We're a start-up selling welding equipment to small tank and duct shops, and three of them want to stop welding their rolled shells by hand. I need an elevating longitudinal seam welder: it holds the two edges of a shell tight together and runs a MIG torch along the outside of the joint. Seam length is 1,525 mm. Shells run from 150 mm to 1.6 m across, up to 250 kg, in 0.8 to 8 mm sheet, and they get slid on from one end. For small shells the seam should come down to 1.25 m or lower so nobody needs a platform. Going through the full height range should take a minute at most.

The edges need at least 60 kN of hold-down over the seam, from the shop's 5.5 bar air. Torch travel goes up to 42 mm/s, and the arc has to stay within half a millimetre of the joint with nobody steering. The operator has both hands on the shell, so clamping has to work without them. It mustn't clamp when the machine isn't closed up and ready, nothing may drop or let go if the power fails, and nobody's foot gets crushed under whatever comes down. It has to carry a 400 A machine torch (5 kg with its cable) and a 15 kg wire spool on a standard 2 inch hub. The customer brings the welding power source.

These shops have a 120 V, 20 A socket, 3.5 m of headroom and a forklift good for 2.5 tonnes. We'd build about 20 a year, and the first machines have to be with customers soon, so I don't want to wait months for tooling. It's a mid-priced machine: sturdy and repairable, no luxury. How you make it and who supplies it is up to you.

## Design

**What holds the seam**

The hold-down force decides most of this machine. It presses 60 kN or more onto something inside the shell, and that something must fit a 150 mm shell and leave one end open for loading. Columns at both ends would carry it easily, but the shell could not get on. So everything hangs from two columns at one end, and the inner support is a bar, the mandrel, reaching out 1.75 m.

I first try it as a plain cantilever. With 79 kN centred 855 mm from the root, the moment is 68 kN m. Keeping that to 180 MPa takes a 157 mm bar, which does not enter the smallest shell. With a latch holding the free end to the tabletop, the latch takes 26 kN and the root moment falls to 20 kN m. A 105 mm round bar in S355 then sees 20e6 / 113,600 = 176 MPa at its root; at this thickness the steel yields at about 295 MPa. The latch has to be unscrewed, swung open and tightened again for each shell, by hand; whether the shops will have that is still to be asked.

The bar still sags under full clamping, by an estimated 3.1 mm, to be tested. A stiff clamping beam on each side would press at the ends and go slack in the middle. I therefore use separate fingers, 22 a side at 75.2 mm pitch, each free to follow the bar. A pneumatic cylinder for each finger would mean 44 cylinders and their fittings. One flat air hose along each bank does the same work. An 82 mm hose in a 16 mm gap would touch the fingers over 66 mm and leave only 52 kN on thin sheet with the banks fully inward. The springs and the tips' screws leave no room for a wider channel, so I make the gap 10 mm and the hose 88 mm wide, and it touches over 78 mm. At 5.5 bar it gives 0.55 × 78 × 75.2 = 3,230 N a finger. The heel is 130 mm from the hose and 232 mm from the tip, so about 1,810 N reaches the sheet, less 18 N for the return spring. That is 79 kN over 44 fingers. With the banks set fully inward the lever shortens to 120.5 mm and 73 kN is left.

The fingers are 6061 aluminium milled from flat bar, with reversible copper tips. Two screws from above release a tip, so it is changed in place. Each heel is a curved tongue in a curved slot. The curve's centre lies below the sheet, so a closing tip draws its edge toward the seam. An ordinary slotting cutter cannot make that curve along a 1,770 mm bar, so the locating bar is an extrusion. Its die is the one piece of tooling I have to order early.

Under the joint lies a copper insert in a dovetail, with a backing groove 6.35 mm wide and 1 mm deep. It has 3 mm of room to grow, enough for 100 K over 1,718 mm. The open tips stand 5 mm above it. For thicker sheet the mandrel's root plate slides down on its four M24 bolts, by up to 10 mm; the latch's switch can be set to follow 6 of them, which is enough for 8 mm sheet.

**Raising it**

Table, mandrel, track and torch rise as one frame, so the torch stays aligned with the joint at any height. Two cylinders, one per column, would have to be kept level with each other. I use one in the middle, standing in a well of the base, and let the columns do the guiding.

The moving parts weigh about 1,450 kg by estimate, plus 250 kg of shell: 17 kN. An 80 mm bore gives 30 kN at 60 bar. A 0.75 kW pump, meant for the 120 V socket, delivers 4.5 l/min, so the table rises at 15 mm/s and the 762 mm stroke takes 51 s. A normally closed valve at the cylinder's foot holds the load without power.

The overhang makes a tipping moment of roughly 12 kN m. Wheel pairs 613 mm apart turn that into 20 kN, or 10 kN for each of the two loaded wheels at a level. Each 120 mm wheel has two 6205 bearings, together good for about 15 kN static. Eccentric studs set the wheels against their guide bars, and four cam followers take the side play. The legs run forward under the whole table, so the weight stays inside the base.

**Keeping the arc on the joint**

The carriage runs on two hardened 20 mm round ways on a 240 × 100 × 12 tube. The tube is welded, stress-relieved and only then milled for the ways, because welding afterwards would pull them out of line. A friction drive could slip, and the weld speed with it, so a pinion runs on a rack. The gearmotor gives 12 N m on a 20 mm pitch radius, 600 N, against an estimated 100 N of drag. At 42 mm/s the pinion turns at 20 rpm and the motor, through 90:1, at 1,800. Two hand slides of 120 mm stroke set the torch, and a line laser shows where the seam should lie.

**Making it**

At 20 a year nothing justifies castings. Frames are sawn tube and laser-cut plate, drilled in jigs and welded. The hose channels are 12 mm flat bar with a strip welded along each edge. The slides, the wheels and the latch's lug, saddle and screw are milled or turned. Cylinder, pump, gearmotor, torch, wire drive, valves and switches are bought.

The base is welded first and takes the cylinder. Mainstay and tabletop become one welded frame, which gets its wheels and valves and is lowered between the columns. Hoses, springs and finger banks go in from below, then mandrel and latch, then the track. The carriage runs on from the track's end before its stop is fitted. Mains, weld current, gas and control leads reach it through a cable chain behind the track. To change a hose, the mandrel comes off first, the finger springs are unhooked and the finger bank is then unscrewed downward.

**Feet, hands and power cuts**

Rubber toe strips along the legs work the clamps. The air valves' closing coils are fed through a switch that the latch makes only when its screw is nearly tight. The air valves have closed centres, so a power cut leaves the clamps as they are. The piston bottoms with 120 mm between the mainstay and the deck, room for a foot.

**Check against the brief**

- Seam of 1,525 mm: met. The insert and the torch's travel between its switch dogs overlap by 1,555 mm.
- The same on small shells: met, barely. Below about 310 mm across, the web under the mandrel's root stops the shell sooner, and below 270 mm a torch in line with the carriage's other limits would have only 1,489 mm left. I therefore hang it 50 mm further toward the nose, for 1,489 + 50 = 1,539 mm. The welding return lead would catch mid-sized shells if it hung loose, so a cable tie round the lower side screw, not in the model yet, has to keep it behind the web's front edge. The coiled cords to the base stand beside the mainstay, because in front of it they would catch large shells.
- Shells of 150 mm to 1.6 m: met for fit. At full lift the largest hangs about 250 mm off the floor and clears the legs.
- Seam at 1.25 m or lower: met, 1,089 mm.
- Sheet of 0.8 to 8 mm: met for room; weld quality to be tested. Thin sheet needs lower air pressure, which takes the hold-down below 60 kN; the buyer must say if it may. An 8 mm shell 150 mm across rests on the bar's shoulders, its joint 2.7 mm above the insert, so bar and insert need a rounder top.
- Hold-down of 60 kN: met by the sum with the hose flat, not shown on thin sheet; to be tested. With the hose flat, the sum gives 73 kN on a 1,525 mm seam with the tips 20 mm apart, and 67 kN with the banks fully inward. On 0.8 mm sheet the tips swing down 4.2 mm, and up to 3.1 mm further where the mandrel sags. That narrows the hose's 78 mm contact by up to π/2 × 7.3 × 130 / 232 = 6.4 mm. With the banks fully inward, the 40.6 fingers over the seam then still press with (0.55 × 71.6 × 75.2 × 120.5 / 232 − 18) × 40.6 = 61,700 N. Losing 0.2 bar in regulator and valve would miss the 60 kN, so that loss must be known before release. The fingers beyond the shell's ends press on the insert and don't count.
- Shell of 250 kg and one minute for the height range: met going up, 51 s; going down depends on the lowering valve and is to be tested.
- Travel of 42 mm/s: met by the drive.
- Arc within 0.5 mm: to be tested on the first machine. The sag also puts the joint up to 3.1 mm below the torch's straight path; whether the arc bears that has to be worked out.
- Hands-free clamping, latch interlock, holding without power: met in the layout; the circuits are to be tested.
- Foot room: met under the mainstay, 120 mm; missed under shells over about 970 mm across, which can be lowered closer to the floor than that. A safety light beam under the shell must stop the lowering while 120 mm is still free over the floor and the legs. Where its two ends can stand without blocking the loading, and its circuit, have to be worked out.
- Torch and spool: met; the torch is a 400 A one, the hub is 51 mm, and the spool bends its arm with 150 × 117 / 747 = 23 MPa.
- Headroom of 3.5 m: met, 3.13 m over the highest cable.
- Weight of 2.5 tonnes: met by estimate, 2,170 kg, but the model has no fork pockets yet; the load centre has to be settled with them.
- Socket of 120 V, 20 A: not shown. 1,500 W is 12.5 A only at a power factor of 1; handbooks give a 0.75 kW motor 16 A at 115 V, and the two 24 V supplies add 2.5 A. That makes 18.5 A, while a plugged-in machine may be rated for only 16 A on a 20 A circuit. A motor with a low enough rated current has to be found; the pump motor's starting current is to be tested.
- Price: not costed.
- First machines soon: not shown; the die's delivery time has to be asked.

Three weak spots stay with me. The mandrel is most stressed where its dovetail ends, an estimated 210 MPa, so I want strain gauges there. The welds at its root are loaded with every shell, and I still have to work out their fatigue life. And several low-voltage plugs on the boards are alike, so their leads must be checked at wiring.

The model that follows has no light beam, cable tie, fork pockets or rounder mandrel top yet. I won't release it for building until they are in.

design.py (build123d, millimetres) builds the pieces and their assembly, and ends with product, the parts list, where each made piece names the folder of its shop programs. Its other words: bodies: what moves as one, the first standing still; joins: how the copies of a body hold; joints: a tree, each at 0 in the pose drawn; stops: copies that meet at the end of a range; couples: gears, screws, belts and cables; followers: pushed along until they touch; springs: their two ends; cables: drawn only; order: each copy with the way it comes from, and how far; show: about six seconds of the product at work; carries: the load of its use; yearly: how many are made in a year; spec: the ratings, loads, sizes and flows of such a product; drives: what moves each axis; tools: tool points with their payload. Part 1 of 5:

FILE: design.py
"""Elevating external longitudinal seam welder for 1525 mm of weld, fitted for MIG.

x runs along the mandrel from the legs' tips to the columns, y away from the operator, z up.
Heights on the lift count from the tabletop's underside.
"""

import math
from itertools import product as grid

from build123d import *


X, Y, Z = Vector(1, 0, 0), Vector(0, 1, 0), Vector(0, 0, 1)
CLEAR = {3: 3.4, 4: 4.5, 5: 5.5, 6: 6.6, 8: 9, 10: 11, 12: 13.5, 16: 17.5, 20: 22, 24: 26}  # clearance holes
PITCH = {3: 0.5, 4: 0.7, 5: 0.8, 6: 1, 8: 1.25, 10: 1.5, 12: 1.75, 16: 2, 20: 2.5, 24: 3}
WASHER = {6: (6.4, 12, 1.6), 8: (8.4, 16, 1.6), 20: (21, 37, 3), 24: (25, 44, 4)}
HEXAGON = {6: (10, 4, 5.2), 10: (16, 6.4, 8.4), 12: (18, 7.5, 10.8), 16: (24, 10, 14.8), 20: (30, 12.5, 18), 24: (36, 15, 21.5)}  # flats, head, nut
CAP_HEAD = {3: 5.5, 4: 7, 5: 8.5, 6: 10, 8: 13, 10: 16, 12: 18, 16: 24}
BUTTON_HEAD = {3: 5.7, 4: 7.6, 5: 9.5, 6: 10.5, 8: 14}
DOWEL = {4: 3.99, 6: 5.99, 8: 7.98, 10: 9.98, 20: 19.97}  # reamed holes that grip an m6 pin
SUNK_HEAD = 2.24  # diameters across an ISO 10642 head


def pm(half, middle=0):
    return middle - half, middle + half


def row(count, pitch, middle=0):
    return [middle + pitch * (k - (count - 1) / 2) for k in range(count)]


# Base
LEG, LEG_WALL, LEG_R, LEG_LENGTH, LEG_Y = 150, 10, 20, 2560, 520
ANCHOR_D, ANCHOR_IN = 18, 75
DECK_X0, DECK_X1, DECK_T = 1825, 2410, 10
DECK_Y = LEG_Y - LEG / 2
CROSS, CROSS_WALL, CROSS_R = LEG - DECK_T, 8, 16
WELL_X0, WELL_X1, WELL_Y, WELL_FLOOR, WELL_WALL = DECK_X0 + CROSS, DECK_X1 - CROSS, 175, 20, 12
COLUMN_X, COLUMN_Y, COLUMN_W, COLUMN_D, COLUMN_WALL, COLUMN_R, COLUMN_H, CAP_T = 2140, 500, 200, 80, 10, 16, 1614, 6
GUIDE_W, GUIDE_T, GUIDE_H = 75, 50, COLUMN_H + CAP_T
GUIDE_Y = COLUMN_Y - COLUMN_D / 2 - GUIDE_T  # the face that the side rollers run on
GUSSET_T, GUSSET_Y, GUSSET_H, GUSSET_TOE, GUSSET_STRIP, GUSSET_KNEE = 20, 486, 1600, 190, 50, 900
TOE_X0, TOE_LENGTH, TOE_W, TOE_T, TOE_STRIP_Y = 165, 1655, 80, 4, 25
TOE_SCREW_X = row(4, 525, TOE_X0 + TOE_LENGTH / 2)
CONDUIT_Y, CONDUIT_Z, CONDUIT_SCREWS = 310, 75, pm(30)
STATION_AT, STATION_SCREWS = (-55, 1162), pm(65)  # on the column, from the middle of its foot
STOP_STATION_AT, STOP_STATION_SCREWS = (50, 1195), pm(30)

# Lift
LIFT_STROKE, FOOT_ROOM = 762, 120  # 30 inches is the most that these columns guide; the piston bottoms with a foot's room (ISO 13854) over the deck
RAM_X, BORE, BARREL_D, ROD_D, PISTON_H, RAM_FOOT, RAM_HEAD = 2160, 80, 105, 50, 50, 40, 60
RAM_FLANGE, RAM_FLANGE_T, RAM_SCREWS = 150, 22, list(grid(pm(57), pm(57)))
HOLDING_PORT, HOSE_WAY_D = (-80, 60), 40  # y and z on the cylinder; hose and lead reach the holding valve through the rear cross tube
PUMP_AT, PUMP_FOOT, PUMP_FOOT_T, PUMP_SCREWS = (2520, -255), 200, 6, list(grid(pm(80), pm(80)))  # the power unit stands behind the near column
PUMP_SHELF_Z, PUMP_SHELF_T = 20, 12
TANK_D, TANK_H, MANIFOLD_W, MANIFOLD_H, PUMP_MOTOR_D, PUMP_MOTOR_H = 180, 380, 120, 60, 160, 270  # 8 litres of oil for the cylinder's 3.8; motor frame IEC 80
WELL_MOUTH, WELL_MOUTH_AT = (WELL_X1 - WELL_X0 - 20, 2 * WELL_Y, 10), ((DECK_X1 - DECK_X0) / 2 + 5, 0)  # on the deck, from its front edge
WHEEL_D, WHEEL_W, WHEEL_SHOULDER, WHEEL_GAP = 120, 40, 46, 12
WHEEL_BEARING = (25, 52, 15)  # 6205
WHEEL_X = (GUIDE_W + WHEEL_D) / 2
WHEEL_LEVELS, WHEEL_DROP = (-72, -685), 40  # the plates; the studs sit low in them, so that the wheels stay on the guides at full height
WHEEL_PLATE_Y, WHEEL_PLATE_T, WHEEL_PLATE_W, WHEEL_PLATE_H = 400, 25, 340, 140
STUD_COLLAR, STUD_FLATS, STUD_THROW, WHEEL_CAP_T = 33, 30, 1, 7  # each wheel is set against its guide by turning the stud
RIB_T, RIB_ROOT = 12, 400
SIDE_ROLLER, SIDE_COLLAR = (47, 24, 20, 40.5), (24, 18)  # cam follower KRE47: across, wide, stud, stud length; its eccentric collar
LUG_T, LUG_H = 25, 60

# Mainstay
TABLE_Z = 1385
STAY_X0, STAY_X1, STAY_Y, STAY_TOP, STAY_BOTTOM = 1880, 2400, 297, 29, -825
FACE_T, SIDE_T, ROOF_T, FLOOR_T, BACK_T = 25, 20, 25, 12, 12
LIFT_NOW = TABLE_Z + STAY_BOTTOM - LEG - FOOT_ROOM
ROOM_X, ROOM_Y = STAY_X0 + FACE_T, STAY_Y - SIDE_T
DOOR_H, DOOR_OPENING, DOOR_LAP, DOOR_T = -590, (480, 380), 25, 3
DOOR_SCREWS = list(grid(pm(253), row(3, 180, DOOR_H)))
GLAND_AT = (1920, -755)  # x and height, in both sides
LEADS_AT, CABLE_EYE_X, CABLE_EYE, CABLE_EYE_T = (360, -485), (2020, 2280), (36, 90), 6  # the carriage's leads are tied in two eyes on the far side
AIR_X, GAUGE_H, REGULATOR_H, AIR_HOLE_X = 2320, -300, -390, 1945
VALVE_AT, VALVE_SCREWS = [(150, -600), (210, -600)], pm(20)
FILTER_AT, FILTER_SCREWS, EARTH_AT = (215, -200), pm(20), (-215, -200)

# Tabletop
NOSE_X, NOSE_T, NOTCH_H = 90, 20, 100
TABLE_LENGTH, TABLE_MID = STAY_X1 - NOSE_X, (STAY_X1 + NOSE_X) / 2
PIPE_Y, PIPE_H, PIPE_D, PIPE_WALL = 255, 111, 140, 12.5
VENT_D, VENT_H, NOSE_HOLES = 16, 120, [(209, 78), (260, 95)]
SKIRT_T, SKIRT_H, SKIRT_END = 10, 55, 1935
SPACING_X, SPACING_H = row(12, 150, 1035), 18
SEAT_W, SEAT_T = 50, 12
SEAT_Y = STAY_Y - SEAT_W / 2
CHANNEL_Y, CHANNEL_W, CHANNEL_H, CHANNEL_WALL, CHANNEL_WEB, CHANNEL_TOP, CHANNEL_END = 112, 100, 22, 5, 12, 50, 1860
TROUGH_T, TROUGH_SLOPE = 10, 35
TROUGH_Y = CHANNEL_Y - CHANNEL_W / 2
TROUGH_COS, TROUGH_SIN = math.cos(math.radians(TROUGH_SLOPE)), math.sin(math.radians(TROUGH_SLOPE))
PIPE_ALONG = (PIPE_Y - TROUGH_Y) * TROUGH_COS + (PIPE_H - CHANNEL_TOP) * TROUGH_SIN
PIPE_UNDER = (PIPE_Y - TROUGH_Y) * TROUGH_SIN - (PIPE_H - CHANNEL_TOP) * TROUGH_COS
TROUGH_W = PIPE_ALONG - math.sqrt((PIPE_D / 2) ** 2 - PIPE_UNDER**2)  # up to where it meets the pipe
TABLE_RIB_T, TABLE_RIBS = 10, 6

# Clamp
BANK_X, FINGERS, FINGER_PITCH, FINGER_W = 985, 22, 75.2, 75
FINGER_TOP, FINGER_BOTTOM, FINGER_FILLET, FINGER_SHOULDER = CHANNEL_TOP - CHANNEL_H, 1, 4.5, 210
# The heel is a curved tongue in a curved slot. Its centre lies under the sheet, so the tip draws toward the seam as it comes down
HEEL_Y, HEEL_H, HEEL_R, HEEL_HALF, HEEL_PLAY = 242, -14, (24, 33), 12, 0.15
TIP_Y, TIP_W, TIP_H, TIP_T, TIP_LAND = 10, 70, -1, 8, 1  # the open tips are the tabletop's lowest faces, so flat work slides in under them
TIP_SCREWS, TIP_SCREW_SINK = [(-25, 42), (25, 48)], (10, 8)  # they go in from the trough, so a tip is turned or changed in place
SPARE_TIP_HOLES = [(-8, 48), (8, 42)]
BAR_Y0, BAR_Y1, BAR_LENGTH, BAR_PLAY, BAR_LAND = HEEL_Y - HEEL_HALF, 293, 1770, (-2.5, 9.5), 19  # the tips set from 1 to 25 apart
BAR_HEAD_SLOT, BAR_SCREW_X, BAR_PIN_X = 17, row(11, 150), pm(FINGERS * FINGER_PITCH / 2 + 3)
HOSE_W, HOSE_T, HOSE_LENGTH = 88, CHANNEL_H - CHANNEL_WEB, 1700  # the low gap keeps the hose wide on the fingers
HOSE_END, HOSE_END_T = 20, 7
HOSE_SCREWS = list(grid(pm((HOSE_LENGTH + HOSE_END) / 2), pm(28)))
SPRING_Y, SPRING_D, SPRING_WIRE, SPRING_LENGTH, SPRING_FREE = 176, 10, 1.6, 93, 73  # 62 N on each finger, over twice its weight
# Each spring is hung in an eye of the strip before the bank goes up. Its lower hook is then drawn down through a window of the finger and under the bridge, from below
EYE_D, EYE_SINK, EYE_W, EYE_H, STRIP_H, STRIP_T = 3, 0.3, 6, 3, 13, 3
POCKET_D, WINDOW_D, BRIDGE_W, BRIDGE_H = 28, 11, 4, (3, 7)
ARCH_D, ARCH_TOP, HOOK_GROOVE, HOOK_SEAT = 6.5, 11.5, 3, 8.5  # the bridge rises to an arch that lies in the hook
STRIP_Z = BRIDGE_H[1] + SPRING_LENGTH

# Mandrel
MANDREL_D, MANDREL_H, MANDREL_X0, MANDREL_FLAT = 105, -54, 92, 45
INSERT_TOP, INSERT_T, DOVETAIL_W, DOVETAIL_ANGLE, INSERT_PLAY = -6, 12, 42, 76, 0.1
GROOVE_W, GROOVE_DEPTH = 6.35, 1  # backing groove for 1.3 to 1.6 mm steel with filler
KEEPER_T, KEEPER_SCREWS, INSERT_SCREW = 5, list(grid(pm(28), [33])), (0, 40.5)  # one screw ties the insert to its keeper
STUB_D, STUB_COLLAR, STUB_END, SPIGOT_D, SPIGOT_LENGTH = 60, 68, -55, 50, 90
ROOT_T, ROOT_Y, ROOT_TOP, ROOT_CROWN, ROOT_BOTTOM, ROOT_PLAY, ROOT_SLOT = 40, 175, -35, 8, -400, 10, 28
ROOT_X = STAY_X0 - ROOT_T
ROOT_SOCKET, ROOT_GAP = 28, 1  # the bar lies in an opening of the plate and is welded all round on both sides, 8 mm throats
MANDREL_LENGTH = ROOT_X + ROOT_SOCKET - MANDREL_X0
DOVETAIL_LENGTH, DOVETAIL_END_R, INSERT_GROWTH = 1738, 17, 3  # the dovetail stops short of the root; the insert is free to grow by 100 K
INSERT_LENGTH = DOVETAIL_LENGTH - DOVETAIL_END_R - INSERT_GROWTH
LUG_SCREW_Y = pm(105)  # spare terminals for the return lead, under the root plate
ANCHOR_AT, JACK_AT = list(grid(pm(108), (-70, -365))), list(grid(pm(146), (-110, -325)))
RETURN_AT = [(150, -190), (200, -560)]  # the welding current's return lead, on the root plate and on the mainstay
WEB_T, WEB_W, WEB_H = 25, 70, 240
SIDE_BAR_Y, SIDE_BAR_T, SIDE_BAR_W, SIDE_BAR_LENGTH, SIDE_SCREW_H = 200, 20, 40, 370, (-95, -345)
HEIGHT_BLOCK_H, HEIGHT_BLOCK = -480, (45, 105, 45)
FINGER_SWING = math.degrees((TIP_H - INSERT_TOP) / (HEEL_Y - TIP_Y))

# Latch
LATCH_BASE, LATCH_SCREWS = (200, 95, 25), list(grid(pm(75), (22, 73)))
LATCH_X, LATCH_H, LATCH_PIN_D, LATCH_LUG_W, LATCH_STOP_D = -15, 52, 20, 70, 10
STRAP_W, STRAP_T, STRAP_LENGTH, STRAP_PLAY = 50, 16, 260, 0.5
LATCH_STOP = (STRAP_W + LATCH_STOP_D) / 2  # this pin stops the shut latch
LATCH_REST = (NOSE_X - NOSE_T - LATCH_BASE[2] - LATCH_X, LATCH_BASE[1] - LATCH_H)  # swung up past centre, it leans on this edge of its base
LATCH_OPEN = 180 + math.degrees(math.acos(STRAP_W / 2 / math.hypot(*LATCH_REST)) - math.atan2(*LATCH_REST[::-1]))
STRAP_Y = LATCH_LUG_W / 2 + STRAP_PLAY
CROSS_BLOCK_H, STRAP_SCREWS = 40, pm(13)
SADDLE_DROP, SADDLE_H, SADDLE_W, SWIVEL_D, SWIVEL_LENGTH = 55, 40, 55, 16, 16
LATCH_THREAD, LATCH_COLLAR, GRIP_LENGTH, GRIP_CORE = 180, (42, 25), 110, 20
SADDLE_TRAVEL = MANDREL_H - SADDLE_DROP - (LATCH_H - STRAP_LENGTH + CROSS_BLOCK_H)
# A striker on the saddle works the switch, which is made only with the latch down and its screw within a third of a turn of tight
LATCH_SWITCH_AT, LATCH_SWITCH_SCREWS, PLUNGER_AT, PLUNGER_D, SWITCH_STROKE = (140, 32), pm(22), (-15, -25, -27), 8, 3
STRIKER_T, STRIKER_W, STRIKER_BAND, STRIKER_SET, STRIKER_SCREWS = 4, 20, (-3, 17), 6, list(grid(pm(22), [10]))  # slots follow a mandrel that is lowered for thick sheet
JUNCTION_AT = (520, 150)

# Edge gauges: s runs up the rear trough from its lower edge, n stands square to it
GAUGE_X, GAUGE_BAR, GAUGE_BAR_X, GAUGE_S = (505, 1205), (1300, 70, 8), 900, 85
GAUGE_BAR_SCREWS, GAUGE_SCREWS = row(3, 590), pm(11)
GAUGE_BLOCK, GAUGE_GUIDE_N, GAUGE_GUIDES, GAUGE_SLOT = (25, 70, 53), 35, pm(22), 8
GAUGE_SLOPE, GAUGE_STROKE = 50, 70  # each arm slides up and back, away from the edge that it has set; the ends of its slot are its stops
GAUGE_ARM_T, GAUGE_ARM_W, GAUGE_ARM_SPAN, GAUGE_CAP, GAUGE_PAD = 10, 22, (-139, 50), (12, 42), (22, 17, 45)  # the pad: back, foot and top
BLADE_W, BLADE_T, BLADE_FOOT, BLADE_SCREW_H, BLADE_SET = 40, 1.5, INSERT_TOP - GROOVE_DEPTH / 2, (24, 35), 6  # it passes rear tips that stand 7 or more from the seam

# Track
SUPPORT_X, SUPPORT_T, SUPPORT_Y0, SUPPORT_Y1, SUPPORT_TOP, SUPPORT_ARM = (160, 1950), 25, 445, 565, 648, (58, 175)
TRACK_X0, TRACK_LENGTH, TRACK_Y, TRACK_H, TRACK_D, TRACK_HIGH, TRACK_WALL, TRACK_R = 85, 2350, 315, 619, 100, 240, 12, 16
TRACK_BACK = TRACK_Y + TRACK_D / 2
TRACK_MID = TRACK_X0 + TRACK_LENGTH / 2
BRACKET_T, BRACKET_BOTTOM, BRACKET_TOP, BRACKET_Y1, BRACKET_PLAY = 20, 510, 645, 555, 10
BRACKET_BOLTS, PUSH_H = list(grid((470, 525), (543, 612))), 578
FOOT_W, FOOT_TOP, PAD_T, FOOT_BOLTS = 130, 670, 25, list(grid(pm(42), (545, 635)))
LEDGE_T, PUSH_LUG = 12, (60, 25, 50)
WAY_D, WAY_Y, WAY_PROUD, WAY_SEAT = 20, 300, 7, 3.5
WAY_Z, WAY_SCREW_X = TRACK_HIGH / 2 + WAY_PROUD, row(9, 265)
MODULE, PINION_TEETH, PINION_W, PINION_HUB, SHAFT_D, KEY = 2, 20, 24, (30, 14), 14, 5
RACK_X, RACK_LENGTH, RACK_W, RACK_Z, RACK_SCREW_X = 1140, 1720, 20, 91, row(7, 275)
RACK_SEAT_T, RACK_SEAT_H, RACK_GAP, RACK_SCREW_Y = 16, 25, 1, 7.5  # the rack stands clear of the tube and is set true to the ways
RACK_PITCH_LINE, PINION_R = RACK_W - MODULE, MODULE * PINION_TEETH / 2
RAIL_Z, RAIL_H, RAIL_T, RAIL_LENGTH, RAIL_SCREW_X = 76, 28, 12, 2330, row(7, 340)
DOG_W, DOG_WEB, DOG_FLAG, DOG_JAW, DOG_PLAY = 30, 4, (6, 20), (10, 8), 0.2  # each dog slides on the rail, and its flag passes one switch only
# Weld end and travel limit work the upper switch, home at the column end the lower; the outer two stay made up to the end stops
END_DOG_X, HOME_DOG_X = (110, 150), 1735
END_STOP_Y, END_STOP_H, END_STOP_D, TRACK_CAP_T = 325, 55, 20, 3

# Carriage: places on it count from its left end, its face and the middle of the track
TRAVEL = (-825, 800)
CAR_X, CAR_Y, CAR_LENGTH, CAR_T, CAR_R, CAR_FLANGE = 910, 225, 800, 10, 15, 120
BLOCK_X, BLOCK_LENGTH, BLOCK_HALF, BLOCK_NOSE, BLOCK_TOP, BLOCK_SCREWS = (85, 615), 90, 32, 14, 61, pm(14)
SHIM_T = 1  # shims are chosen at assembly to set the rollers on their ways
ROLLER, ROLLER_SHANK = (22, 12, 10, 23), 11  # cam follower KR22: its plain shank sits in a 10 H7 bore, with M10 x 1 behind it
ROLLER_SEATS, ROLLER_OFFSET = [(-28, 1), (0, -1), (28, 1)], 7
CAR_TOP = WAY_Z + BLOCK_TOP + SHIM_T + CAR_T
END_STOP_X = (CAR_X + BLOCK_X[0] + TRAVEL[0] - (BLOCK_LENGTH + END_STOP_D) / 2, CAR_X + BLOCK_X[1] + TRAVEL[1] + (BLOCK_LENGTH + END_STOP_D) / 2)
PINION_X, PINION_Y = RACK_X + 2 * math.pi * MODULE - CAR_X, TRACK_BACK + RACK_GAP + RACK_PITCH_LINE + PINION_R - CAR_Y
GEARBOX, GEARBOX_SCREWS, MOTOR_PLATE_T = (80, 76, 76), list(grid(pm(28), pm(26))), 10
MOTOR_PLATE_SCREWS = list(grid(pm(32), (50, 100)))
MOTOR_D, MOTOR_LENGTH, ENCODER_LENGTH = 70, 170, 30
SENSOR_AT, LOCK_X = {"end": (30, RAIL_Z + 11), "home": (30, RAIL_Z - 11)}, 22
CONTROLLER_X, FEEDER_FOOT_SCREWS = 520, list(grid((735, 785), (-150, -40)))
OUTRIGGER_X, OUTRIGGER_T, OUTRIGGER_H, OUTRIGGER_Z, OUTRIGGER_REACH = -240, 12, 110, -64, 356
OUTRIGGER_SCREWS = list(grid((85, 135), pm(35, OUTRIGGER_Z)))
TOW_X, TOW_W, TOW_H, TOW_T, TOW_RISER, TOW_SCREWS = 120, 80, 45, 3, 21, list(grid(pm(22), (42, 108)))
SHELF_T, SHELF_SCREWS, SHELF_FRONT, SHELF_END = 12, list(grid((715, 780), (45, 100))), -205, 1275
SHELF_RIB = ((790, -4), (1010, -130), 70, 10)  # from, to, deep at the root, thick

# Torch slides: two alike, with z along the stroke and the back at y = 0
SLIDE_W, SLIDE_LENGTH, SLIDE_BASE_T, SLIDE_END_T, SLIDE_END_D = 104, 260, 10, 20, 50
SLIDE_AXIS, SLIDE_ROD_D, SLIDE_ROD_X, SLIDE_ROD_SEAT, SLIDE_ROD_END = -35, 16, 34, 12, 12
SLIDE_THREAD, SLIDE_JOURNAL, SLIDE_SHAFT, SLIDE_PIN = 16, 12, 35, 20
SADDLE_LENGTH, SLIDE_FACE, SADDLE_BACK, SLIDE_NUT = 100, -65, -12, 35
SLIDE_ROOM = SLIDE_LENGTH / 2 - SLIDE_END_T
SLIDE_STROKE = SLIDE_ROOM - SADDLE_LENGTH / 2  # each way from the middle
SLIDE_MOUNT, SADDLE_MOUNT, SLIDE_END_SCREWS = list(grid(pm(42), row(3, 85))), list(grid(pm(40), pm(35))), pm(17)
CROSS_SLIDE_X = CAR_X + OUTRIGGER_X + OUTRIGGER_T
HEIGHT_SLIDE_AT, HEIGHT_NOW = (867, 110, -24), -57
ANGLE_T, ANGLE_R, ANGLE_H = 10, 15, 124

# Torch
TORCH_X, TORCH_TIP_H, TORCH_LEAN = 1006, 14, 10  # so far toward the nose that small shells, which stop at the mandrel's web, are welded in full
NOZZLE_LENGTH, TORCH_D, TORCH_NECK, HANDLE_D, TORCH_LENGTH = 70, 22, 420, 36, 800
TORCH_ARM_T, SWIVEL_T, SWIVEL_FRONT, SWIVEL_AT, SWIVEL_R = 10, 10, -35, (-152, 510), 45
SWIVEL_SCREWS = [SWIVEL_AT] + [(SWIVEL_AT[0] + SWIVEL_R * math.cos(a), SWIVEL_AT[1] + SWIVEL_R * math.sin(a)) for a in pm(math.radians(30))]
SPACER_BLOCK, SPACER_X, SPACER_SCREWS = (70, 80), SWIVEL_AT[0] + 20, pm(28)
TORCH_BAR_X, TORCH_BAR, TORCH_BAR_Z, TORCH_BAR_SCREWS = -45, (45, 35), (375, 640), (400, 600)
TORCH_CLAMP_T, TORCH_CLAMP_SCREWS, PINCH_Y = 30, pm(12), -25
STAY_ROD_D, STAY_ROD_LENGTH, STAY_ROD_X = 12, 150, pm(13)

# Boxes: wide, high, deep
SHEET, LIP, CORNER_GAP, LID_SCREW_IN, GROMMET_D, GLAND_HOLE, CLINCH_HOLE = 2, 22, 0.2, (20, 13), 25, 16.2, 5.4
CONTROLLER, CONTROLLER_SCREWS = (250, 200, 148), list(grid(pm(108), pm(65)))
CONTROLLER_INLETS = dict(zip(("stop", "motor", "home", "encoder", "end", "button", "feeder", "link", "mains", "earth"), grid(row(5, 44), (72, 108))))  # a gland for each cable
POWER_BOX, POWER_BOX_H, POWER_BOX_SCREWS = (300, 300, 120), -200, list(grid(pm(125), pm(105)))
CLAMP_BOX, CLAMP_BOX_AT, CLAMP_BOX_SCREWS = (160, 120, 55), (-155, -600), list(grid(pm(68), pm(25)))
POWER_BOX_INLETS = dict(zip(("lift station", "mains", "earth", "pump", "lift valves", "travel supply", "stop station", "button", "travel rail"), zip(row(9, 28), (40, 80) * 5)))
POWER_BOX_WAY = (0, -115)
SUPPLY, SUPPLY_AT, CONTACTOR_AT, BREAKER_AT, EAR, EAR_T = (159, 97, 30), (0, 65), (60, -50), (-60, -50), 7, 4
CONTACTOR, BREAKER, STOP_RELAY, STOP_RELAY_AT = (45, 80, 85), (36, 85, 70), (22.5, 99, 114), (120, -30)
BOX_EARTH, CASE_EARTH, LOCK_WASHER = (-125, -60), (110, -35), (6.4, 11, 0.7)
TRAVEL_BOARD, TRAVEL_POSTS, TRAVEL_POST_H = (190, 120), list(grid(pm(88), pm(53))), 45
CLAMP_BOARD, CLAMP_POSTS, CLAMP_POST_H, BOARD_T = (110, 70), list(grid(pm(49), pm(29))), 10, 2.4
DISPLAY_AT, DISPLAY, STOP_AT, KNOB_AT = (2, 45), (80, 45), (-50, 3), (76, -48)
KEYS_AT, RED_KEY_AT = [(-88, 3), (-26, -48), (13, -48), (76, 46)], (-70, -48)
TRAVEL_PLUGS = {"motor": (-68, 50), "encoder": (-46, 50), "home": (-30, 50), "end": (-16, 50), "display": (8, 50), "feeder": (45, 50), "link": (66, 50), "supply": (-80, -30), "stop": (-80, 2),
                "key 1": (-66, -50), "key 2": (-44, -50), "key 3": (-22, -50), "key 4": (0, -50), "stop key": (22, -50), "knob": (56, -50)}
CLAMP_PLUGS = {"supply": (-38, 26), "stop": (-27.5, 26), "front valve": (-12, 26), "rear valve": (9, 26), "latch": (30, 26), "near toe": (-28, -26), "far toe": (-6, -26), "link": (22, -26)}

# Wire feed
FEEDER_AT, FEEDER_TILT, FEEDER_W, FEEDER_SCREWS = (690, -209, 9), 20, 160, [(-30, -80), (-90, -68), (-30, -170)]
FEEDER_SIDE = [(0, 0), (-300, 0), (-340, -145), (-285, -170), (-285, -250), (0, -250)]
FEEDER_BRACKET_T, FEEDER_BASE_T = 6, 12
DRIVE_AT, DRIVE_SCREWS, WIRE_H = (925, -225), list(grid(pm(68), (95, 165))), 105
SPOOL_AT, SPOOL_D, SPOOL_W, SPOOL_HUB, SPOOL_NUT = (1430, -205, 255), 280, 100, 51, (76, 12)  # 2 inch spool hub
SPOOL_ARM_X, SPOOL_ARM_T, SPOOL_ARM_W, SPOOL_ARM_SCREWS = 1225, 8, 70, pm(22)

# Cable chain
TRAY_Y, TRAY_W, TRAY_H, TRAY_T, TRAY_X = 570, 120, 50, 4, (70, 1985)  # at the nose end the chain's bend stands out past the tray; its links cannot fold downward
TRAY_SCREW_Y = (528, 552)
CHAIN_X, CHAIN_R, CHAIN_H, CHAIN_W, CHAIN_WALL, CHAIN_PITCH, CHAIN_FIXED_X = 338, 95, 56, 90, 7, 60, 1150
CHAIN_SCREW_Y = pm(22)

# Laser arm: 40 x 80 T-slot profile, slot 8
PROFILE, CORE_D, CORE_X, SLOT, SLOT_LIP = (80, 40), 6.8, pm(20), 8, 4
POST_X, POST_Y, POST_LENGTH, POST_FOOT_T, POST_FOOT_SCREWS = 120, 478, 420, 10, (463, 489)
POST_FOOT, POST_SCREWS = (60, 90), list(grid(CORE_X, (32, 68)))  # the post is screwed through to an angle behind it
BOOM_Z, BOOM_END, BRACE_SLOPE, BRACE_FOOT, BRACE_GRIP = 380, 40, 35, 170, 6
HEAD_T, TILT_PLATE_T, TILT_SCREWS = 10, 8, [(25, -90), (70, -45)]
CORNER_LEG, CORNER_W, CORNER_T, CORNER_SCREWS = 80, 38, 6, (28, 62)  # a bought angle between post and boom
LASER_AT, LASER_TILT, LASER_MOUNT, LASER_D, LASER_SCREWS = (135, -15), 20, (50, 44, 110), 25, pm(35)


# ---------------------------------------------------------------- features

def box(xs, ys, zs, mode=Mode.ADD):
    with Locations((min(xs), min(ys), min(zs))):
        Box(*(abs(b - a) for a, b in (xs, ys, zs)), align=Align.MIN, mode=mode)


def rods(d, length, way, starts, mode=Mode.ADD):
    with Locations(*[Plane(start, z_dir=way) for start in starts]):
        Cylinder(d / 2, length, align=(Align.CENTER, Align.CENTER, Align.MIN), mode=mode)


def holes(d, depth, way, mouths):
    rods(d, depth, way, list(mouths), Mode.SUBTRACT)


def seats(d, depth, way, mouths, sink=None):
    """Holes with a lead-in chamfer, or with a countersink so wide."""
    mouths, rim = list(mouths), (sink or d + 1) / 2
    holes(d, depth, way, mouths)
    with Locations(*[Plane(mouth, z_dir=way) for mouth in mouths]):
        Cone(rim, d / 2 - 0.2, rim - d / 2 + 0.2, align=(Align.CENTER, Align.CENTER, Align.MIN), mode=Mode.SUBTRACT)


def sunk_holes(screw, depth, way, mouths):
    """Clearance holes for ISO 10642 heads."""
    seats(CLEAR[screw], depth, way, mouths, SUNK_HEAD * screw)


def outline(*corners, mode=Mode.ADD):
    """A polygon in the open sketch; a third number rounds that corner."""
    face = Face(Wire.make_polygon([corner[:2] for corner in corners]))
    for u, v, *radius in corners:
        if radius:
            face = face.fillet_2d(radius[0], [face.vertices().sort_by_distance((u, v, 0))[0]])
    add(face, mode=mode)


def bent_section(t, r, *line):
    """The section of a sheet with square bends, from the corners of its middle line."""
    points = [Vector(p) for p in line]
    ways = [(b - a).normalized() for a, b in zip(points, points[1:])]
    sides = []
    for side in (1, -1):
        offsets = [Z.cross(way) * side * t / 2 for way in ways]
        corners = [tuple(points[0] + offsets[0])[:2]]
        for k, point in enumerate(points[1:-1]):
            inner = ways[k].cross(ways[k + 1]).Z * side > 0
            corners.append((*tuple(point + offsets[k] + offsets[k + 1])[:2], r if inner else r + t))
        sides.append(corners + [tuple(points[-1] + offsets[-1])[:2]])
    outline(*sides[0], *sides[1][::-1])


def tube_section(w, h, wall, r):
    RectangleRounded(w, h, r)
    RectangleRounded(w - 2 * wall, h - 2 * wall, r - wall, mode=Mode.SUBTRACT)


def channel_section(w, h, wall, web=None):
    web = web or wall
    outline((-w / 2, 0), (w / 2, 0), (w / 2, h), (w / 2 - wall, h), (w / 2 - wall, web), (wall - w / 2, web), (wall - w / 2, h), (-w / 2, h))


def revolved(*corners, mode=Mode.ADD):
    """Revolves (radius, z) corners about z."""
    with BuildSketch(Plane.XZ) as half:
        outline(*corners)
    revolve(half.sketch, Axis.Z, mode=mode)


def ring(bore, outside, length):
    with BuildPart() as part:
        with BuildSketch():
            Circle(outside / 2)
            Circle(bore / 2, mode=Mode.SUBTRACT)
        extrude(amount=length)
    return part.part


def on_pipe(h, side):
    """The point of the rear table pipe at height h, on its inner (-1) or outer (1) side."""
    return PIPE_Y + side * math.sqrt((PIPE_D / 2) ** 2 - (h - PIPE_H) ** 2), h


def on_trough(s, n):
    """The (y, h) of a point s up the rear trough and n over its underside."""
    return TROUGH_Y + s * TROUGH_COS - n * TROUGH_SIN, CHANNEL_TOP + s * TROUGH_SIN + n * TROUGH_COS


def lid_screws(size):
    return list(grid(pm(size[0] / 2 - LID_SCREW_IN[0]), pm(size[1] / 2 - LID_SCREW_IN[1])))


def ears(size):
    return pm(size[0] / 2 + EAR)


# ---------------------------------------------------------------- base

def make_leg():
    with BuildPart() as part:
        with BuildSketch(Plane.YZ):
            tube_section(LEG, LEG, LEG_WALL, LEG_R)
        extrude(amount=LEG_LENGTH)
        with BuildSketch(Plane.XZ):
            outline((0, -LEG / 2), (LEG_LENGTH, -LEG / 2), (LEG_LENGTH - LEG, LEG / 2), (LEG, LEG / 2))
        extrude(amount=LEG, both=True, mode=Mode.INTERSECT)
        holes(ANCHOR_D, LEG_WALL, Z, grid((ANCHOR_IN, LEG_LENGTH - ANCHOR_IN), [0], [-LEG / 2]))
        holes(6, LEG_WALL, -Z, grid(TOE_SCREW_X, [0], [LEG / 2]))
    return part.part


def make_cross_tube():
    with BuildPart() as part:
        with BuildSketch(Plane.XZ):
            tube_section(CROSS, CROSS, CROSS_WALL, CROSS_R)
        extrude(amount=DECK_Y, both=True)
        holes(5, CROSS_WALL, X, grid([-CROSS / 2], pm(CONDUIT_Y), [CONDUIT_Z - CROSS / 2 + z for z in CONDUIT_SCREWS]))
    return part.part


def make_rear_cross_tube():
    with BuildPart() as part:
        with BuildSketch(Plane.XZ):
            tube_section(CROSS, CROSS, CROSS_WALL, CROSS_R)
        extrude(amount=DECK_Y, both=True)
        holes(5, CROSS_WALL, -X, grid([CROSS / 2], [CONDUIT_Y], [CONDUIT_Z - CROSS / 2 + z for z in CONDUIT_SCREWS]))
        holes(HOSE_WAY_D, CROSS, -X, [(CROSS / 2, HOLDING_PORT[0], WELL_FLOOR + HOLDING_PORT[1] - CROSS / 2)])
    return part.part


def make_pump_shelf():
    half = PUMP_FOOT / 2 + 5
    with BuildPart() as part:
        with BuildSketch():
            outline((DECK_X1 - PUMP_AT[0], -half), (half, -half, 10), (half, half, 10), (DECK_X1 - PUMP_AT[0], half))
        extrude(amount=PUMP_SHELF_T)
        holes(8, PUMP_SHELF_T, Z, [(x, y, 0) for x, y in PUMP_SCREWS])
    return part.part


def make_well_floor():
    with BuildPart() as part:
        box((WELL_X0 - RAM_X, WELL_X1 - RAM_X), pm(DECK_Y), (0, WELL_FLOOR))
        holes(16, WELL_FLOOR, Z, [(x, y, 0) for x, y in RAM_SCREWS])
    return part.part


def make_well_wall():
    with BuildPart() as part:
        box((0, WELL_X1 - WELL_X0), (0, WELL_WALL), (0, CROSS - WELL_FLOOR))
    return part.part


def make_deck():
    with BuildPart() as part:
        with BuildSketch():
            outline((0, -DECK_Y), (DECK_X1 - DECK_X0, -DECK_Y), (DECK_X1 - DECK_X0, DECK_Y), (0, DECK_Y))
            with Locations(WELL_MOUTH_AT):
                RectangleRounded(*WELL_MOUTH, mode=Mode.SUBTRACT)
        extrude(amount=DECK_T)
    return part.part


def make_column():
    with BuildPart() as part:
        with BuildSketch():
            tube_section(COLUMN_W, COLUMN_D, COLUMN_WALL, COLUMN_R)
        extrude(amount=COLUMN_H)
        for (x, z), screws in ((STATION_AT, STATION_SCREWS), (STOP_STATION_AT, STOP_STATION_SCREWS)):
            holes(5, COLUMN_WALL, Y, [(x, -COLUMN_D / 2, z + dz) for dz in screws])
    return part.part


def make_column_cap():
    with BuildPart() as part:
        with BuildSketch():
            RectangleRounded(COLUMN_W - 4, COLUMN_D - 4, COLUMN_R - 2)
            Circle(4, mode=Mode.SUBTRACT)  # vent
        extrude(amount=CAP_T)
    return part.part


def make_guide_bar():
    with BuildPart() as part:
        box(pm(GUIDE_W / 2), pm(GUIDE_T / 2), (0, GUIDE_H))
    return part.part


def make_gusset():
    with BuildPart() as part:
        with BuildSketch(Plane.XZ):
            outline((0, 0), (GUSSET_TOE, 0), (GUSSET_STRIP, GUSSET_KNEE), (GUSSET_STRIP, GUSSET_H), (0, GUSSET_H))
        extrude(amount=GUSSET_T / 2, both=True)
    return part.part


def make_toe_carrier():
    with BuildPart() as part:
        box((0, TOE_LENGTH), pm(TOE_W / 2), (0, TOE_T))
        holes(CLEAR[6], TOE_T, Z, [(x - TOE_X0, 0, 0) for x in TOE_SCREW_X])
    return part.part


# ---------------------------------------------------------------- mainstay

def make_mainstay_face():
    with BuildPart() as part:
        box((0, FACE_T), pm(STAY_Y), (STAY_BOTTOM, STAY_TOP))
        holes(24, FACE_T, X, [(0, y, h) for y, h in ANCHOR_AT])
        holes(12, FACE_T, X, [(0, *RETURN_AT[1])])
        holes(4, 15, -X, [(FACE_T, y, h + dh) for y, h in VALVE_AT for dh in VALVE_SCREWS])
        holes(5, 15, -X, [(FACE_T, CLAMP_BOX_AT[0] + y, CLAMP_BOX_AT[1] + h) for y, h in CLAMP_BOX_SCREWS])
    return part.part


def make_mainstay_side():
    with BuildPart() as part:
        box((0, STAY_X1 - ROOM_X), pm(SIDE_T / 2), (STAY_BOTTOM, STAY_TOP))
        holes(16, SIDE_T, Y, [(x - ROOM_X, -SIDE_T / 2, h) for x, h in ((AIR_X, GAUGE_H), (AIR_X, REGULATOR_H), GLAND_AT)])  # gauge and regulator, or glands
    return part.part


def make_mainstay_roof():
    with BuildPart() as part:
        box((0, STAY_X1 - ROOM_X), pm(ROOM_Y), (0, ROOF_T))
        holes(CLEAR[20], ROOF_T, Z, [(RAM_X - ROOM_X, 0, 0)])
        holes(36, ROOF_T, Z, grid([AIR_HOLE_X - ROOM_X], pm(CHANNEL_Y), [0]))
    return part.part


def make_mainstay_floor():
    with BuildPart() as part:
        box((0, STAY_X1 - ROOM_X), pm(ROOM_Y), (0, FLOOR_T))
        holes(BARREL_D + 25, FLOOR_T, Z, [(RAM_X - ROOM_X, 0, 0)])
    return part.part


UNIT_SCREWS = [(x + dx, y) for (x, y), size in ((SUPPLY_AT, SUPPLY), (CONTACTOR_AT, CONTACTOR), (BREAKER_AT, BREAKER), (STOP_RELAY_AT, STOP_RELAY)) for dx in ears(size)]


def make_mainstay_back():
    with BuildPart() as part:
        with BuildSketch(Plane.YZ):
            outline((-ROOM_Y, STAY_BOTTOM + FLOOR_T), (ROOM_Y, STAY_BOTTOM + FLOOR_T), (ROOM_Y, STAY_TOP - ROOF_T), (-ROOM_Y, STAY_TOP - ROOF_T))
            with Locations((0, DOOR_H)):
                RectangleRounded(*DOOR_OPENING, 20, mode=Mode.SUBTRACT)
            with Locations((POWER_BOX_WAY[0], POWER_BOX_H + POWER_BOX_WAY[1])):
                Circle(GROMMET_D, mode=Mode.SUBTRACT)
        extrude(amount=BACK_T)
        holes(6, BACK_T, X, [(0, y, h) for y, h in DOOR_SCREWS] + [(0, y, POWER_BOX_H + h) for y, h in (*POWER_BOX_SCREWS, BOX_EARTH)])
        holes(4, BACK_T, X, [(0, y, POWER_BOX_H + h) for y, h in UNIT_SCREWS])
        holes(6, BACK_T, X, [(0, FILTER_AT[0] + y, FILTER_AT[1]) for y in FILTER_SCREWS])
        holes(12, BACK_T, X, [(0, *EARTH_AT), (0, FILTER_AT[0], FILTER_AT[1] + 22)])
    return part.part


def make_door():
    with BuildPart() as part:
        with BuildSketch(Plane.YZ):
            RectangleRounded(*(size + 2 * DOOR_LAP for size in DOOR_OPENING), 10)
            with Locations(*[(y, h - DOOR_H) for y, h in DOOR_SCREWS]):
                Circle(CLEAR[6] / 2, mode=Mode.SUBTRACT)
        extrude(amount=DOOR_T)
    return part.part


def make_cable_eye():
    (wide, high), reach = CABLE_EYE, LEADS_AT[0] - STAY_Y
    with BuildPart() as part:
        with BuildSketch(Plane.YZ):
            outline((0, -high / 2 - 10), (reach + wide / 2 + 10, -high / 2 - 10, 15), (reach + wide / 2 + 10, high / 2 + 10, 15), (0, high / 2 + 10))
            with Locations((reach, 0)):
                RectangleRounded(wide, high, 8, mode=Mode.SUBTRACT)
        extrude(amount=CABLE_EYE_T)
    return part.part


def make_wheel_rib():
    reach = WHEEL_PLATE_Y - STAY_Y
    with BuildPart() as part:
        with BuildSketch():
            outline((-RIB_ROOT / 2, 0), (RIB_ROOT / 2, 0), (WHEEL_PLATE_W / 2, reach), (-WHEEL_PLATE_W / 2, reach))
        extrude(amount=RIB_T / 2, both=True)
    return part.part


def make_wheel_plate():
    with BuildPart() as part:
        box(pm(WHEEL_PLATE_W / 2), (-WHEEL_PLATE_T, 0), pm(WHEEL_PLATE_H / 2))
        seats(WHEEL_BEARING[0], WHEEL_PLATE_T, -Y, grid(pm(WHEEL_X), [0], [STUD_THROW - WHEEL_DROP]))
    return part.part


def make_roller_lug():
    root = STAY_Y - GUIDE_Y + SIDE_ROLLER[0] / 2
    with BuildPart() as part:
        with BuildSketch(Plane.YZ):
            outline((root, -LUG_H / 2), (19, -LUG_H / 2, 6), (19, LUG_H / 2, 6), (root, LUG_H / 2))
        extrude(amount=-LUG_T)
        seats(SIDE_COLLAR[0], LUG_T, -X, [(0, 0, 0)])
    return part.part


def wheel_stud_profiles():
    """The spigot and the bearing seat, each from its end to the collar; both stop short, so that the caps clamp."""
    r, back, end = WHEEL_BEARING[0] / 2, 0.5 - WHEEL_PLATE_T, WHEEL_GAP + WHEEL_W - 0.5
    spigot, seat = r - 0.025, r - 0.005
    return [(spigot - 1, back), (spigot, back + 1), (spigot, 0)], [(seat - 1, end), (seat, end - 1), (seat, WHEEL_GAP), (STUD_COLLAR / 2, WHEEL_GAP), (STUD_COLLAR / 2, 0)]


def make_wheel_stud():
    spigot, seat = wheel_stud_profiles()
    with BuildPart() as part:
        revolved((0, seat[0][1]), *seat, (0, 0))
        with BuildSketch(Plane.XZ.shift_origin((STUD_THROW, 0, 0))):
            outline((0, spigot[0][1]), *spigot, (0, 0))
        revolve(axis=Axis((STUD_THROW, 0, 0), Z))
        for side in (1, -1):
            box(pm(STUD_COLLAR / 2), (side * STUD_FLATS / 2, side * STUD_COLLAR), (0, WHEEL_GAP), Mode.SUBTRACT)
        holes(10, 26, -Z, [(0, 0, seat[0][1])])
        holes(10, 26, Z, [(STUD_THROW, 0, spigot[0][1])])
    return part.part


WHEEL_SEAT = WHEEL_BEARING[1] - 0.02  # N7, as the outer ring turns


def make_lift_wheel():
    seat, width, r = WHEEL_SEAT / 2, WHEEL_BEARING[2], WHEEL_D / 2
    with BuildPart() as part:
        revolved((seat + 0.5, 0), (r - 2, 0), (r, 2), (r, WHEEL_W - 2), (r - 2, WHEEL_W), (seat + 0.5, WHEEL_W), (seat, WHEEL_W - 0.5), (seat, WHEEL_W - width),
                 (WHEEL_SHOULDER / 2, WHEEL_W - width), (WHEEL_SHOULDER / 2, width), (seat, width), (seat, 0.5))
    return part.part


def make_wheel_spacer():
    return ring(WHEEL_BEARING[0] + 0.5, STUD_COLLAR - 1, WHEEL_W - 2 * WHEEL_BEARING[2])


def make_wheel_cap():
    with BuildPart() as part:
        rods(STUD_COLLAR - 1, WHEEL_CAP_T, Z, [(0, 0, 0)])
        sunk_holes(10, WHEEL_CAP_T, -Z, [(0, 0, WHEEL_CAP_T)])
    return part.part


def make_side_bar():
    with BuildPart() as part:
        box((-SIDE_BAR_W, 0), pm(SIDE_BAR_T / 2), pm(SIDE_BAR_LENGTH / 2, sum(SIDE_SCREW_H) / 2))
        holes(12, SIDE_BAR_T, Y, grid([-ROOT_T / 2], [-SIDE_BAR_T / 2], SIDE_SCREW_H))
    return part.part


def make_height_block():
    deep, wide, high = HEIGHT_BLOCK
    with BuildPart() as part:
        box((-deep, 0), pm(wide / 2), pm(high / 2))
        holes(24, high, Z, [(-deep / 2, 0, -high / 2)])
    return part.part


# ---------------------------------------------------------------- tabletop

def make_table_pipe():
    with BuildPart() as part:
        with BuildSketch(Plane.YZ):
            Circle(PIPE_D / 2)
            Circle(PIPE_D / 2 - PIPE_WALL, mode=Mode.SUBTRACT)
        extrude(amount=TABLE_LENGTH / 2, both=True)
    return part.part


def make_seat_bar():
    with BuildPart() as part:
        box((0, TABLE_LENGTH), pm(SEAT_W / 2), (0, SEAT_T))
        holes(8, SEAT_T, Z, [(BANK_X - NOSE_X + x, 0, 0) for x in BAR_SCREW_X])
    return part.part


def make_skirt():
    with BuildPart() as part:
        box((0, SKIRT_END - NOSE_X), pm(SKIRT_T / 2), (0, SKIRT_H))
        holes(10, SKIRT_T, Y, [(x - NOSE_X, -SKIRT_T / 2, SPACING_H) for x in SPACING_X])
    return part.part


def make_hose_channel():
    with BuildPart() as part:
        with BuildSketch(Plane.YZ):
            channel_section(CHANNEL_W, CHANNEL_H, CHANNEL_WALL, CHANNEL_WEB)
        extrude(amount=CHANNEL_END - NOSE_X)
        holes(5, CHANNEL_WEB, Z, [(BANK_X - NOSE_X + x, y, 0) for x, y in HOSE_SCREWS])
    return part.part


def make_front_trough():
    with BuildPart() as part:
        box(pm(TABLE_LENGTH / 2), (0, TROUGH_W), (0, TROUGH_T))
    return part.part


def make_rear_trough():
    with BuildPart() as part:
        add(make_front_trough())
        holes(8, TROUGH_T, Z, [(GAUGE_BAR_X - TABLE_MID + x, GAUGE_S, 0) for x in GAUGE_BAR_SCREWS])
    return part.part


def make_table_rib():
    start, end = on_trough(20, 0), on_trough(TROUGH_W, 0)
    with BuildPart() as part:
        with BuildSketch(Plane.YZ):
            outline((start[0], CHANNEL_TOP), on_pipe(CHANNEL_TOP, -1), end, start)
            with Locations((PIPE_Y, PIPE_H)):
                Circle(PIPE_D / 2, mode=Mode.SUBTRACT)
            with Locations((SPRING_Y + STRIP_T / 2, STRIP_Z - EYE_H)):
                Rectangle(TABLE_RIB_T, EYE_H + STRIP_H + 0.5, align=(Align.MAX, Align.MIN), mode=Mode.SUBTRACT)
        extrude(amount=TABLE_RIB_T / 2, both=True)
    return part.part


def make_spring_strip():
    """An ear for each finger's spring, between two notches."""
    ears = row(FINGERS, FINGER_PITCH)
    with BuildPart() as part:
        with BuildSketch(Plane.XZ):
            with Locations((0, -EYE_H)):
                Rectangle(FINGERS * FINGER_PITCH, EYE_H + STRIP_H, align=(Align.CENTER, Align.MIN))
            with Locations(*[(x + side, -EYE_H / 2) for x in ears for side in pm(EYE_W)]):
                Rectangle(EYE_W, EYE_H, mode=Mode.SUBTRACT)
            with Locations(*grid(ears, [EYE_SINK])):
                Circle(EYE_D / 2, mode=Mode.SUBTRACT)
        extrude(amount=STRIP_T / 2, both=True)
    return part.part


def make_tail_plate():
    r, edge = PIPE_D / 2, STAY_Y + SKIRT_T
    reach = math.hypot(PIPE_Y, PIPE_H - NOTCH_H)
    slope = math.atan2(PIPE_H - NOTCH_H, PIPE_Y) + math.asin(r / reach)
    y, h = PIPE_Y - r * math.sin(slope), PIPE_H + r * math.cos(slope)
    with BuildPart() as part:
        with BuildSketch(Plane.YZ):
            outline((-edge, 0), (edge, 0), (edge, PIPE_H), (y, h), (0, NOTCH_H, 10), (-y, h), (-edge, PIPE_H))
            with Locations(*grid(pm(PIPE_Y), [PIPE_H])):
                Circle(r)
            with Locations(*grid(pm(PIPE_Y), [VENT_H])):
                Circle(VENT_D / 2, mode=Mode.SUBTRACT)
        extrude(amount=NOSE_T)
    return part.part


def make_nose_plate():
    with BuildPart() as part:
        add(make_tail_plate())
        holes(12, NOSE_T, X, [(0, y, h) for y, h in LATCH_SCREWS])
        holes(5, NOSE_T, X, [(0, LATCH_SWITCH_AT[0] + y, LATCH_SWITCH_AT[1]) for y in LATCH_SWITCH_SCREWS])
        holes(10, NOSE_T, X, [(0, side * y, h) for y, h in NOSE_HOLES for side in (1, -1)])
    return part.part


# ---------------------------------------------------------------- clamp

def finger_section():
    seat, nose, back, r = TIP_H + TIP_T, TIP_Y + TIP_T - TIP_LAND, TIP_Y + TIP_W + 1, FINGER_FILLET
    with BuildSketch(Plane.YZ) as section:
        with Locations((HEEL_Y, HEEL_H)):
            Circle(HEEL_R[1])
        outline((0, FINGER_BOTTOM), (HEEL_Y + HEEL_HALF, FINGER_BOTTOM), (HEEL_Y + HEEL_HALF, FINGER_TOP), (0, FINGER_TOP), mode=Mode.INTERSECT)
        outline((nose, seat), (back - seat + FINGER_BOTTOM, seat, r), (back, FINGER_BOTTOM), (FINGER_SHOULDER + FINGER_TOP - FINGER_BOTTOM, FINGER_BOTTOM), (FINGER_SHOULDER, FINGER_TOP), (nose + FINGER_TOP - seat, FINGER_TOP))
        with Locations((HEEL_Y, HEEL_H)):
            Circle(HEEL_R[0], mode=Mode.SUBTRACT)
        fillet(section.vertices().filter_by_position(Axis.X, FINGER_SHOULDER + 1, BAR_Y0).sort_by(Axis.Y)[-1], r)
    return section.sketch.face()

def make_finger():
    section, seat = finger_section(), TIP_H + TIP_T
    with BuildPart() as part:
        extrude(section, FINGER_W / 2, both=True)
        holes(POCKET_D, FINGER_TOP - BRIDGE_H[1], -Z, [(0, SPRING_Y, FINGER_TOP)])
        holes(POCKET_D, BRIDGE_H[0] - FINGER_BOTTOM, Z, [(0, SPRING_Y, FINGER_BOTTOM)])
        rods(ARCH_D, ARCH_TOP - BRIDGE_H[1], Z, [(0, SPRING_Y, BRIDGE_H[1])])
        box(pm(HOOK_GROOVE / 2), pm(WINDOW_D / 2, SPRING_Y), (FINGER_BOTTOM, HOOK_SEAT), Mode.SUBTRACT)
        holes(WINDOW_D, FINGER_TOP, Z, grid([0], pm((WINDOW_D + BRIDGE_W) / 2, SPRING_Y), [0]))
        holes(CLEAR[5], FINGER_TOP - seat, Z, [(x, y, seat) for x, y in TIP_SCREWS])
        holes(*TIP_SCREW_SINK, -Z, [(x, y, FINGER_TOP) for x, y in TIP_SCREWS])
        holes(5, FINGER_TOP - seat, Z, [(x, y, seat) for x, y in SPARE_TIP_HOLES])
    return part.part


def make_finger_tip():
    bevel, back = TIP_T - TIP_LAND, TIP_Y + TIP_W
    with BuildPart() as part:
        with BuildSketch(Plane.YZ):
            outline((TIP_Y, 0), (back, 0), (back, TIP_LAND), (back - bevel, TIP_T), (TIP_Y + bevel, TIP_T), (TIP_Y, TIP_LAND))
        extrude(amount=FINGER_W / 2, both=True)
        holes(5, TIP_T, Z, [(x, y, 0) for x, y in TIP_SCREWS])
    return part.part


def make_locating_bar():
    slot_end = HEEL_Y + HEEL_HALF + 1
    with BuildPart() as part:
        with BuildSketch(Plane.YZ):
            outline((BAR_Y0, 0), (slot_end, 0), (slot_end, STAY_TOP), (BAR_Y0, STAY_TOP))
            with Locations((HEEL_Y, HEEL_H)):
                Circle(HEEL_R[1] + HEEL_PLAY, mode=Mode.SUBTRACT)
                Circle(HEEL_R[0] - HEEL_PLAY)
            outline((slot_end, 0), (BAR_Y1, 0), (BAR_Y1, STAY_TOP), (slot_end, STAY_TOP))
            outline((BAR_Y0, 0), (BAR_Y1, 0), (BAR_Y1, STAY_TOP), (BAR_Y0, STAY_TOP), mode=Mode.INTERSECT)
        extrude(amount=BAR_LENGTH / 2, both=True)
        for width, depth in ((CLEAR[8], STAY_TOP), (BAR_HEAD_SLOT, STAY_TOP - BAR_LAND)):
            with BuildSketch():
                with Locations(*grid(BAR_SCREW_X, [SEAT_Y + sum(BAR_PLAY) / 2])):
                    SlotCenterToCenter(BAR_PLAY[1] - BAR_PLAY[0], width, rotation=90)
            extrude(amount=depth, mode=Mode.SUBTRACT)
        seats(DOWEL[6], STAY_TOP, Z, grid(BAR_PIN_X, [HEEL_Y], [0]))
    return part.part


def make_finger_spring():
    return ring(SPRING_D - 2 * SPRING_WIRE, SPRING_D, SPRING_LENGTH)


# ---------------------------------------------------------------- mandrel and latch

DOVETAIL_FLOOR = INSERT_TOP - INSERT_T - MANDREL_H
DOVETAIL_LEAN = INSERT_T / math.tan(math.radians(DOVETAIL_ANGLE))


def dovetail_corners(half):
    top = DOVETAIL_FLOOR + INSERT_T
    return [(-half, DOVETAIL_FLOOR), (half, DOVETAIL_FLOOR), (half - DOVETAIL_LEAN, top), (DOVETAIL_LEAN - half, top)]


def mandrel_section(over=0):
    """The round bar with its flat, so much larger all round."""
    with BuildSketch() as section:
        Circle(MANDREL_D / 2 + over)
        outline((-MANDREL_D, MANDREL_FLAT + over), (MANDREL_D, MANDREL_FLAT + over), (0, MANDREL_D), mode=Mode.SUBTRACT)
    return section.sketch.face()


def make_mandrel():
    section, r, depth, half = mandrel_section(), SPIGOT_D / 2, SPIGOT_LENGTH + 5, DOVETAIL_W / 2
    with BuildPart() as part:
        with BuildSketch(Plane.YZ):
            add(section)
        extrude(amount=MANDREL_LENGTH)
        with BuildSketch(Plane.XY.offset(DOVETAIL_FLOOR)):
            outline((-half, -half), (DOVETAIL_LENGTH, -half, DOVETAIL_END_R), (DOVETAIL_LENGTH, half, DOVETAIL_END_R), (-half, half))
        extrude(amount=INSERT_T, dir=Z, taper=90 - DOVETAIL_ANGLE, mode=Mode.SUBTRACT)
        with BuildSketch():
            outline((0, 0), (0, r + 1), (1, r), (depth, r), (depth, r - 0.2), (depth + (r - 0.2) / math.tan(math.radians(59)), 0))
        revolve(axis=Axis.X, mode=Mode.SUBTRACT)
        holes(4, 12, X, [(0, y, z) for y, z in KEEPER_SCREWS])
    return part.part


def make_backing_insert():
    with BuildPart() as part:
        with BuildSketch(Plane.YZ):
            outline(*dovetail_corners(DOVETAIL_W / 2 - INSERT_PLAY))
            with Locations((0, DOVETAIL_FLOOR + INSERT_T)):
                Rectangle(GROOVE_W, 2 * GROOVE_DEPTH, mode=Mode.SUBTRACT)
        extrude(amount=INSERT_LENGTH)
        holes(4, 12, X, [(0, *INSERT_SCREW)])
    return part.part


def make_insert_keeper():
    with BuildPart() as part:
        with BuildSketch(Plane.YZ):
            outline((-36, 25), (36, 25), (36, MANDREL_FLAT, 10), (-36, MANDREL_FLAT, 10))
            Circle(STUB_COLLAR / 2 + 1, mode=Mode.SUBTRACT)
        extrude(amount=-KEEPER_T)
        holes(CLEAR[4], KEEPER_T, -X, [(0, y, z) for y, z in (*KEEPER_SCREWS, INSERT_SCREW)])
    return part.part


def stub_profile():
    tight, collar, r = SPIGOT_D / 2 + 0.035, STUB_COLLAR / 2, STUB_D / 2
    step, end = MANDREL_X0 - LATCH_X - STRAP_W / 2 - 10, MANDREL_X0 - STUB_END
    return [(tight - 1, -SPIGOT_LENGTH), (tight, 3 - SPIGOT_LENGTH), (tight, 0), (collar, 0), (collar, step - 4), (r, step), (r, end - 3), (r - 3, end)]


def make_mandrel_stub():
    profile = stub_profile()
    with BuildPart() as part:
        revolved((0, profile[0][1]), *profile, (0, profile[-1][1]))
    return part.part


def make_root_plate():
    opening = mandrel_section(ROOT_GAP)
    with BuildPart() as part:
        with BuildSketch(Plane.YZ):
            outline((-ROOT_Y, ROOT_BOTTOM), (ROOT_Y, ROOT_BOTTOM), (ROOT_Y, ROOT_TOP), (90, ROOT_TOP), (45, ROOT_CROWN), (-45, ROOT_CROWN), (-90, ROOT_TOP), (-ROOT_Y, ROOT_TOP))
            with Locations((0, MANDREL_H + ROOT_GAP)):
                add(opening, mode=Mode.SUBTRACT)
            with Locations(*[(y, h + ROOT_PLAY / 2) for y, h in ANCHOR_AT]):
                SlotCenterToCenter(ROOT_PLAY, ROOT_SLOT, rotation=90, mode=Mode.SUBTRACT)
        extrude(amount=ROOT_T)
        holes(16, ROOT_T, X, [(0, y, h) for y, h in JACK_AT])
        holes(12, ROOT_T, X, [(0, *RETURN_AT[0])])
        holes(8, 16, Z, grid([ROOT_T / 2], LUG_SCREW_Y, [ROOT_BOTTOM]))
    return part.part


def make_mandrel_web():
    with BuildPart() as part:
        with BuildSketch(Plane.XZ):
            outline((0, 0), (-WEB_W, 0), (-WEB_W, WEB_W - WEB_H), (-10, -WEB_H), (0, -WEB_H))
        extrude(amount=WEB_T / 2, both=True)
    return part.part


def make_latch_base():
    wide, high, thick = LATCH_BASE
    with BuildPart() as part:
        with BuildSketch(Plane.YZ):
            with Locations((0, high / 2)):
                RectangleRounded(wide, high, 5)
        extrude(amount=-thick)
        holes(CLEAR[12], thick, -X, [(0, y, h) for y, h in LATCH_SCREWS])
    return part.part
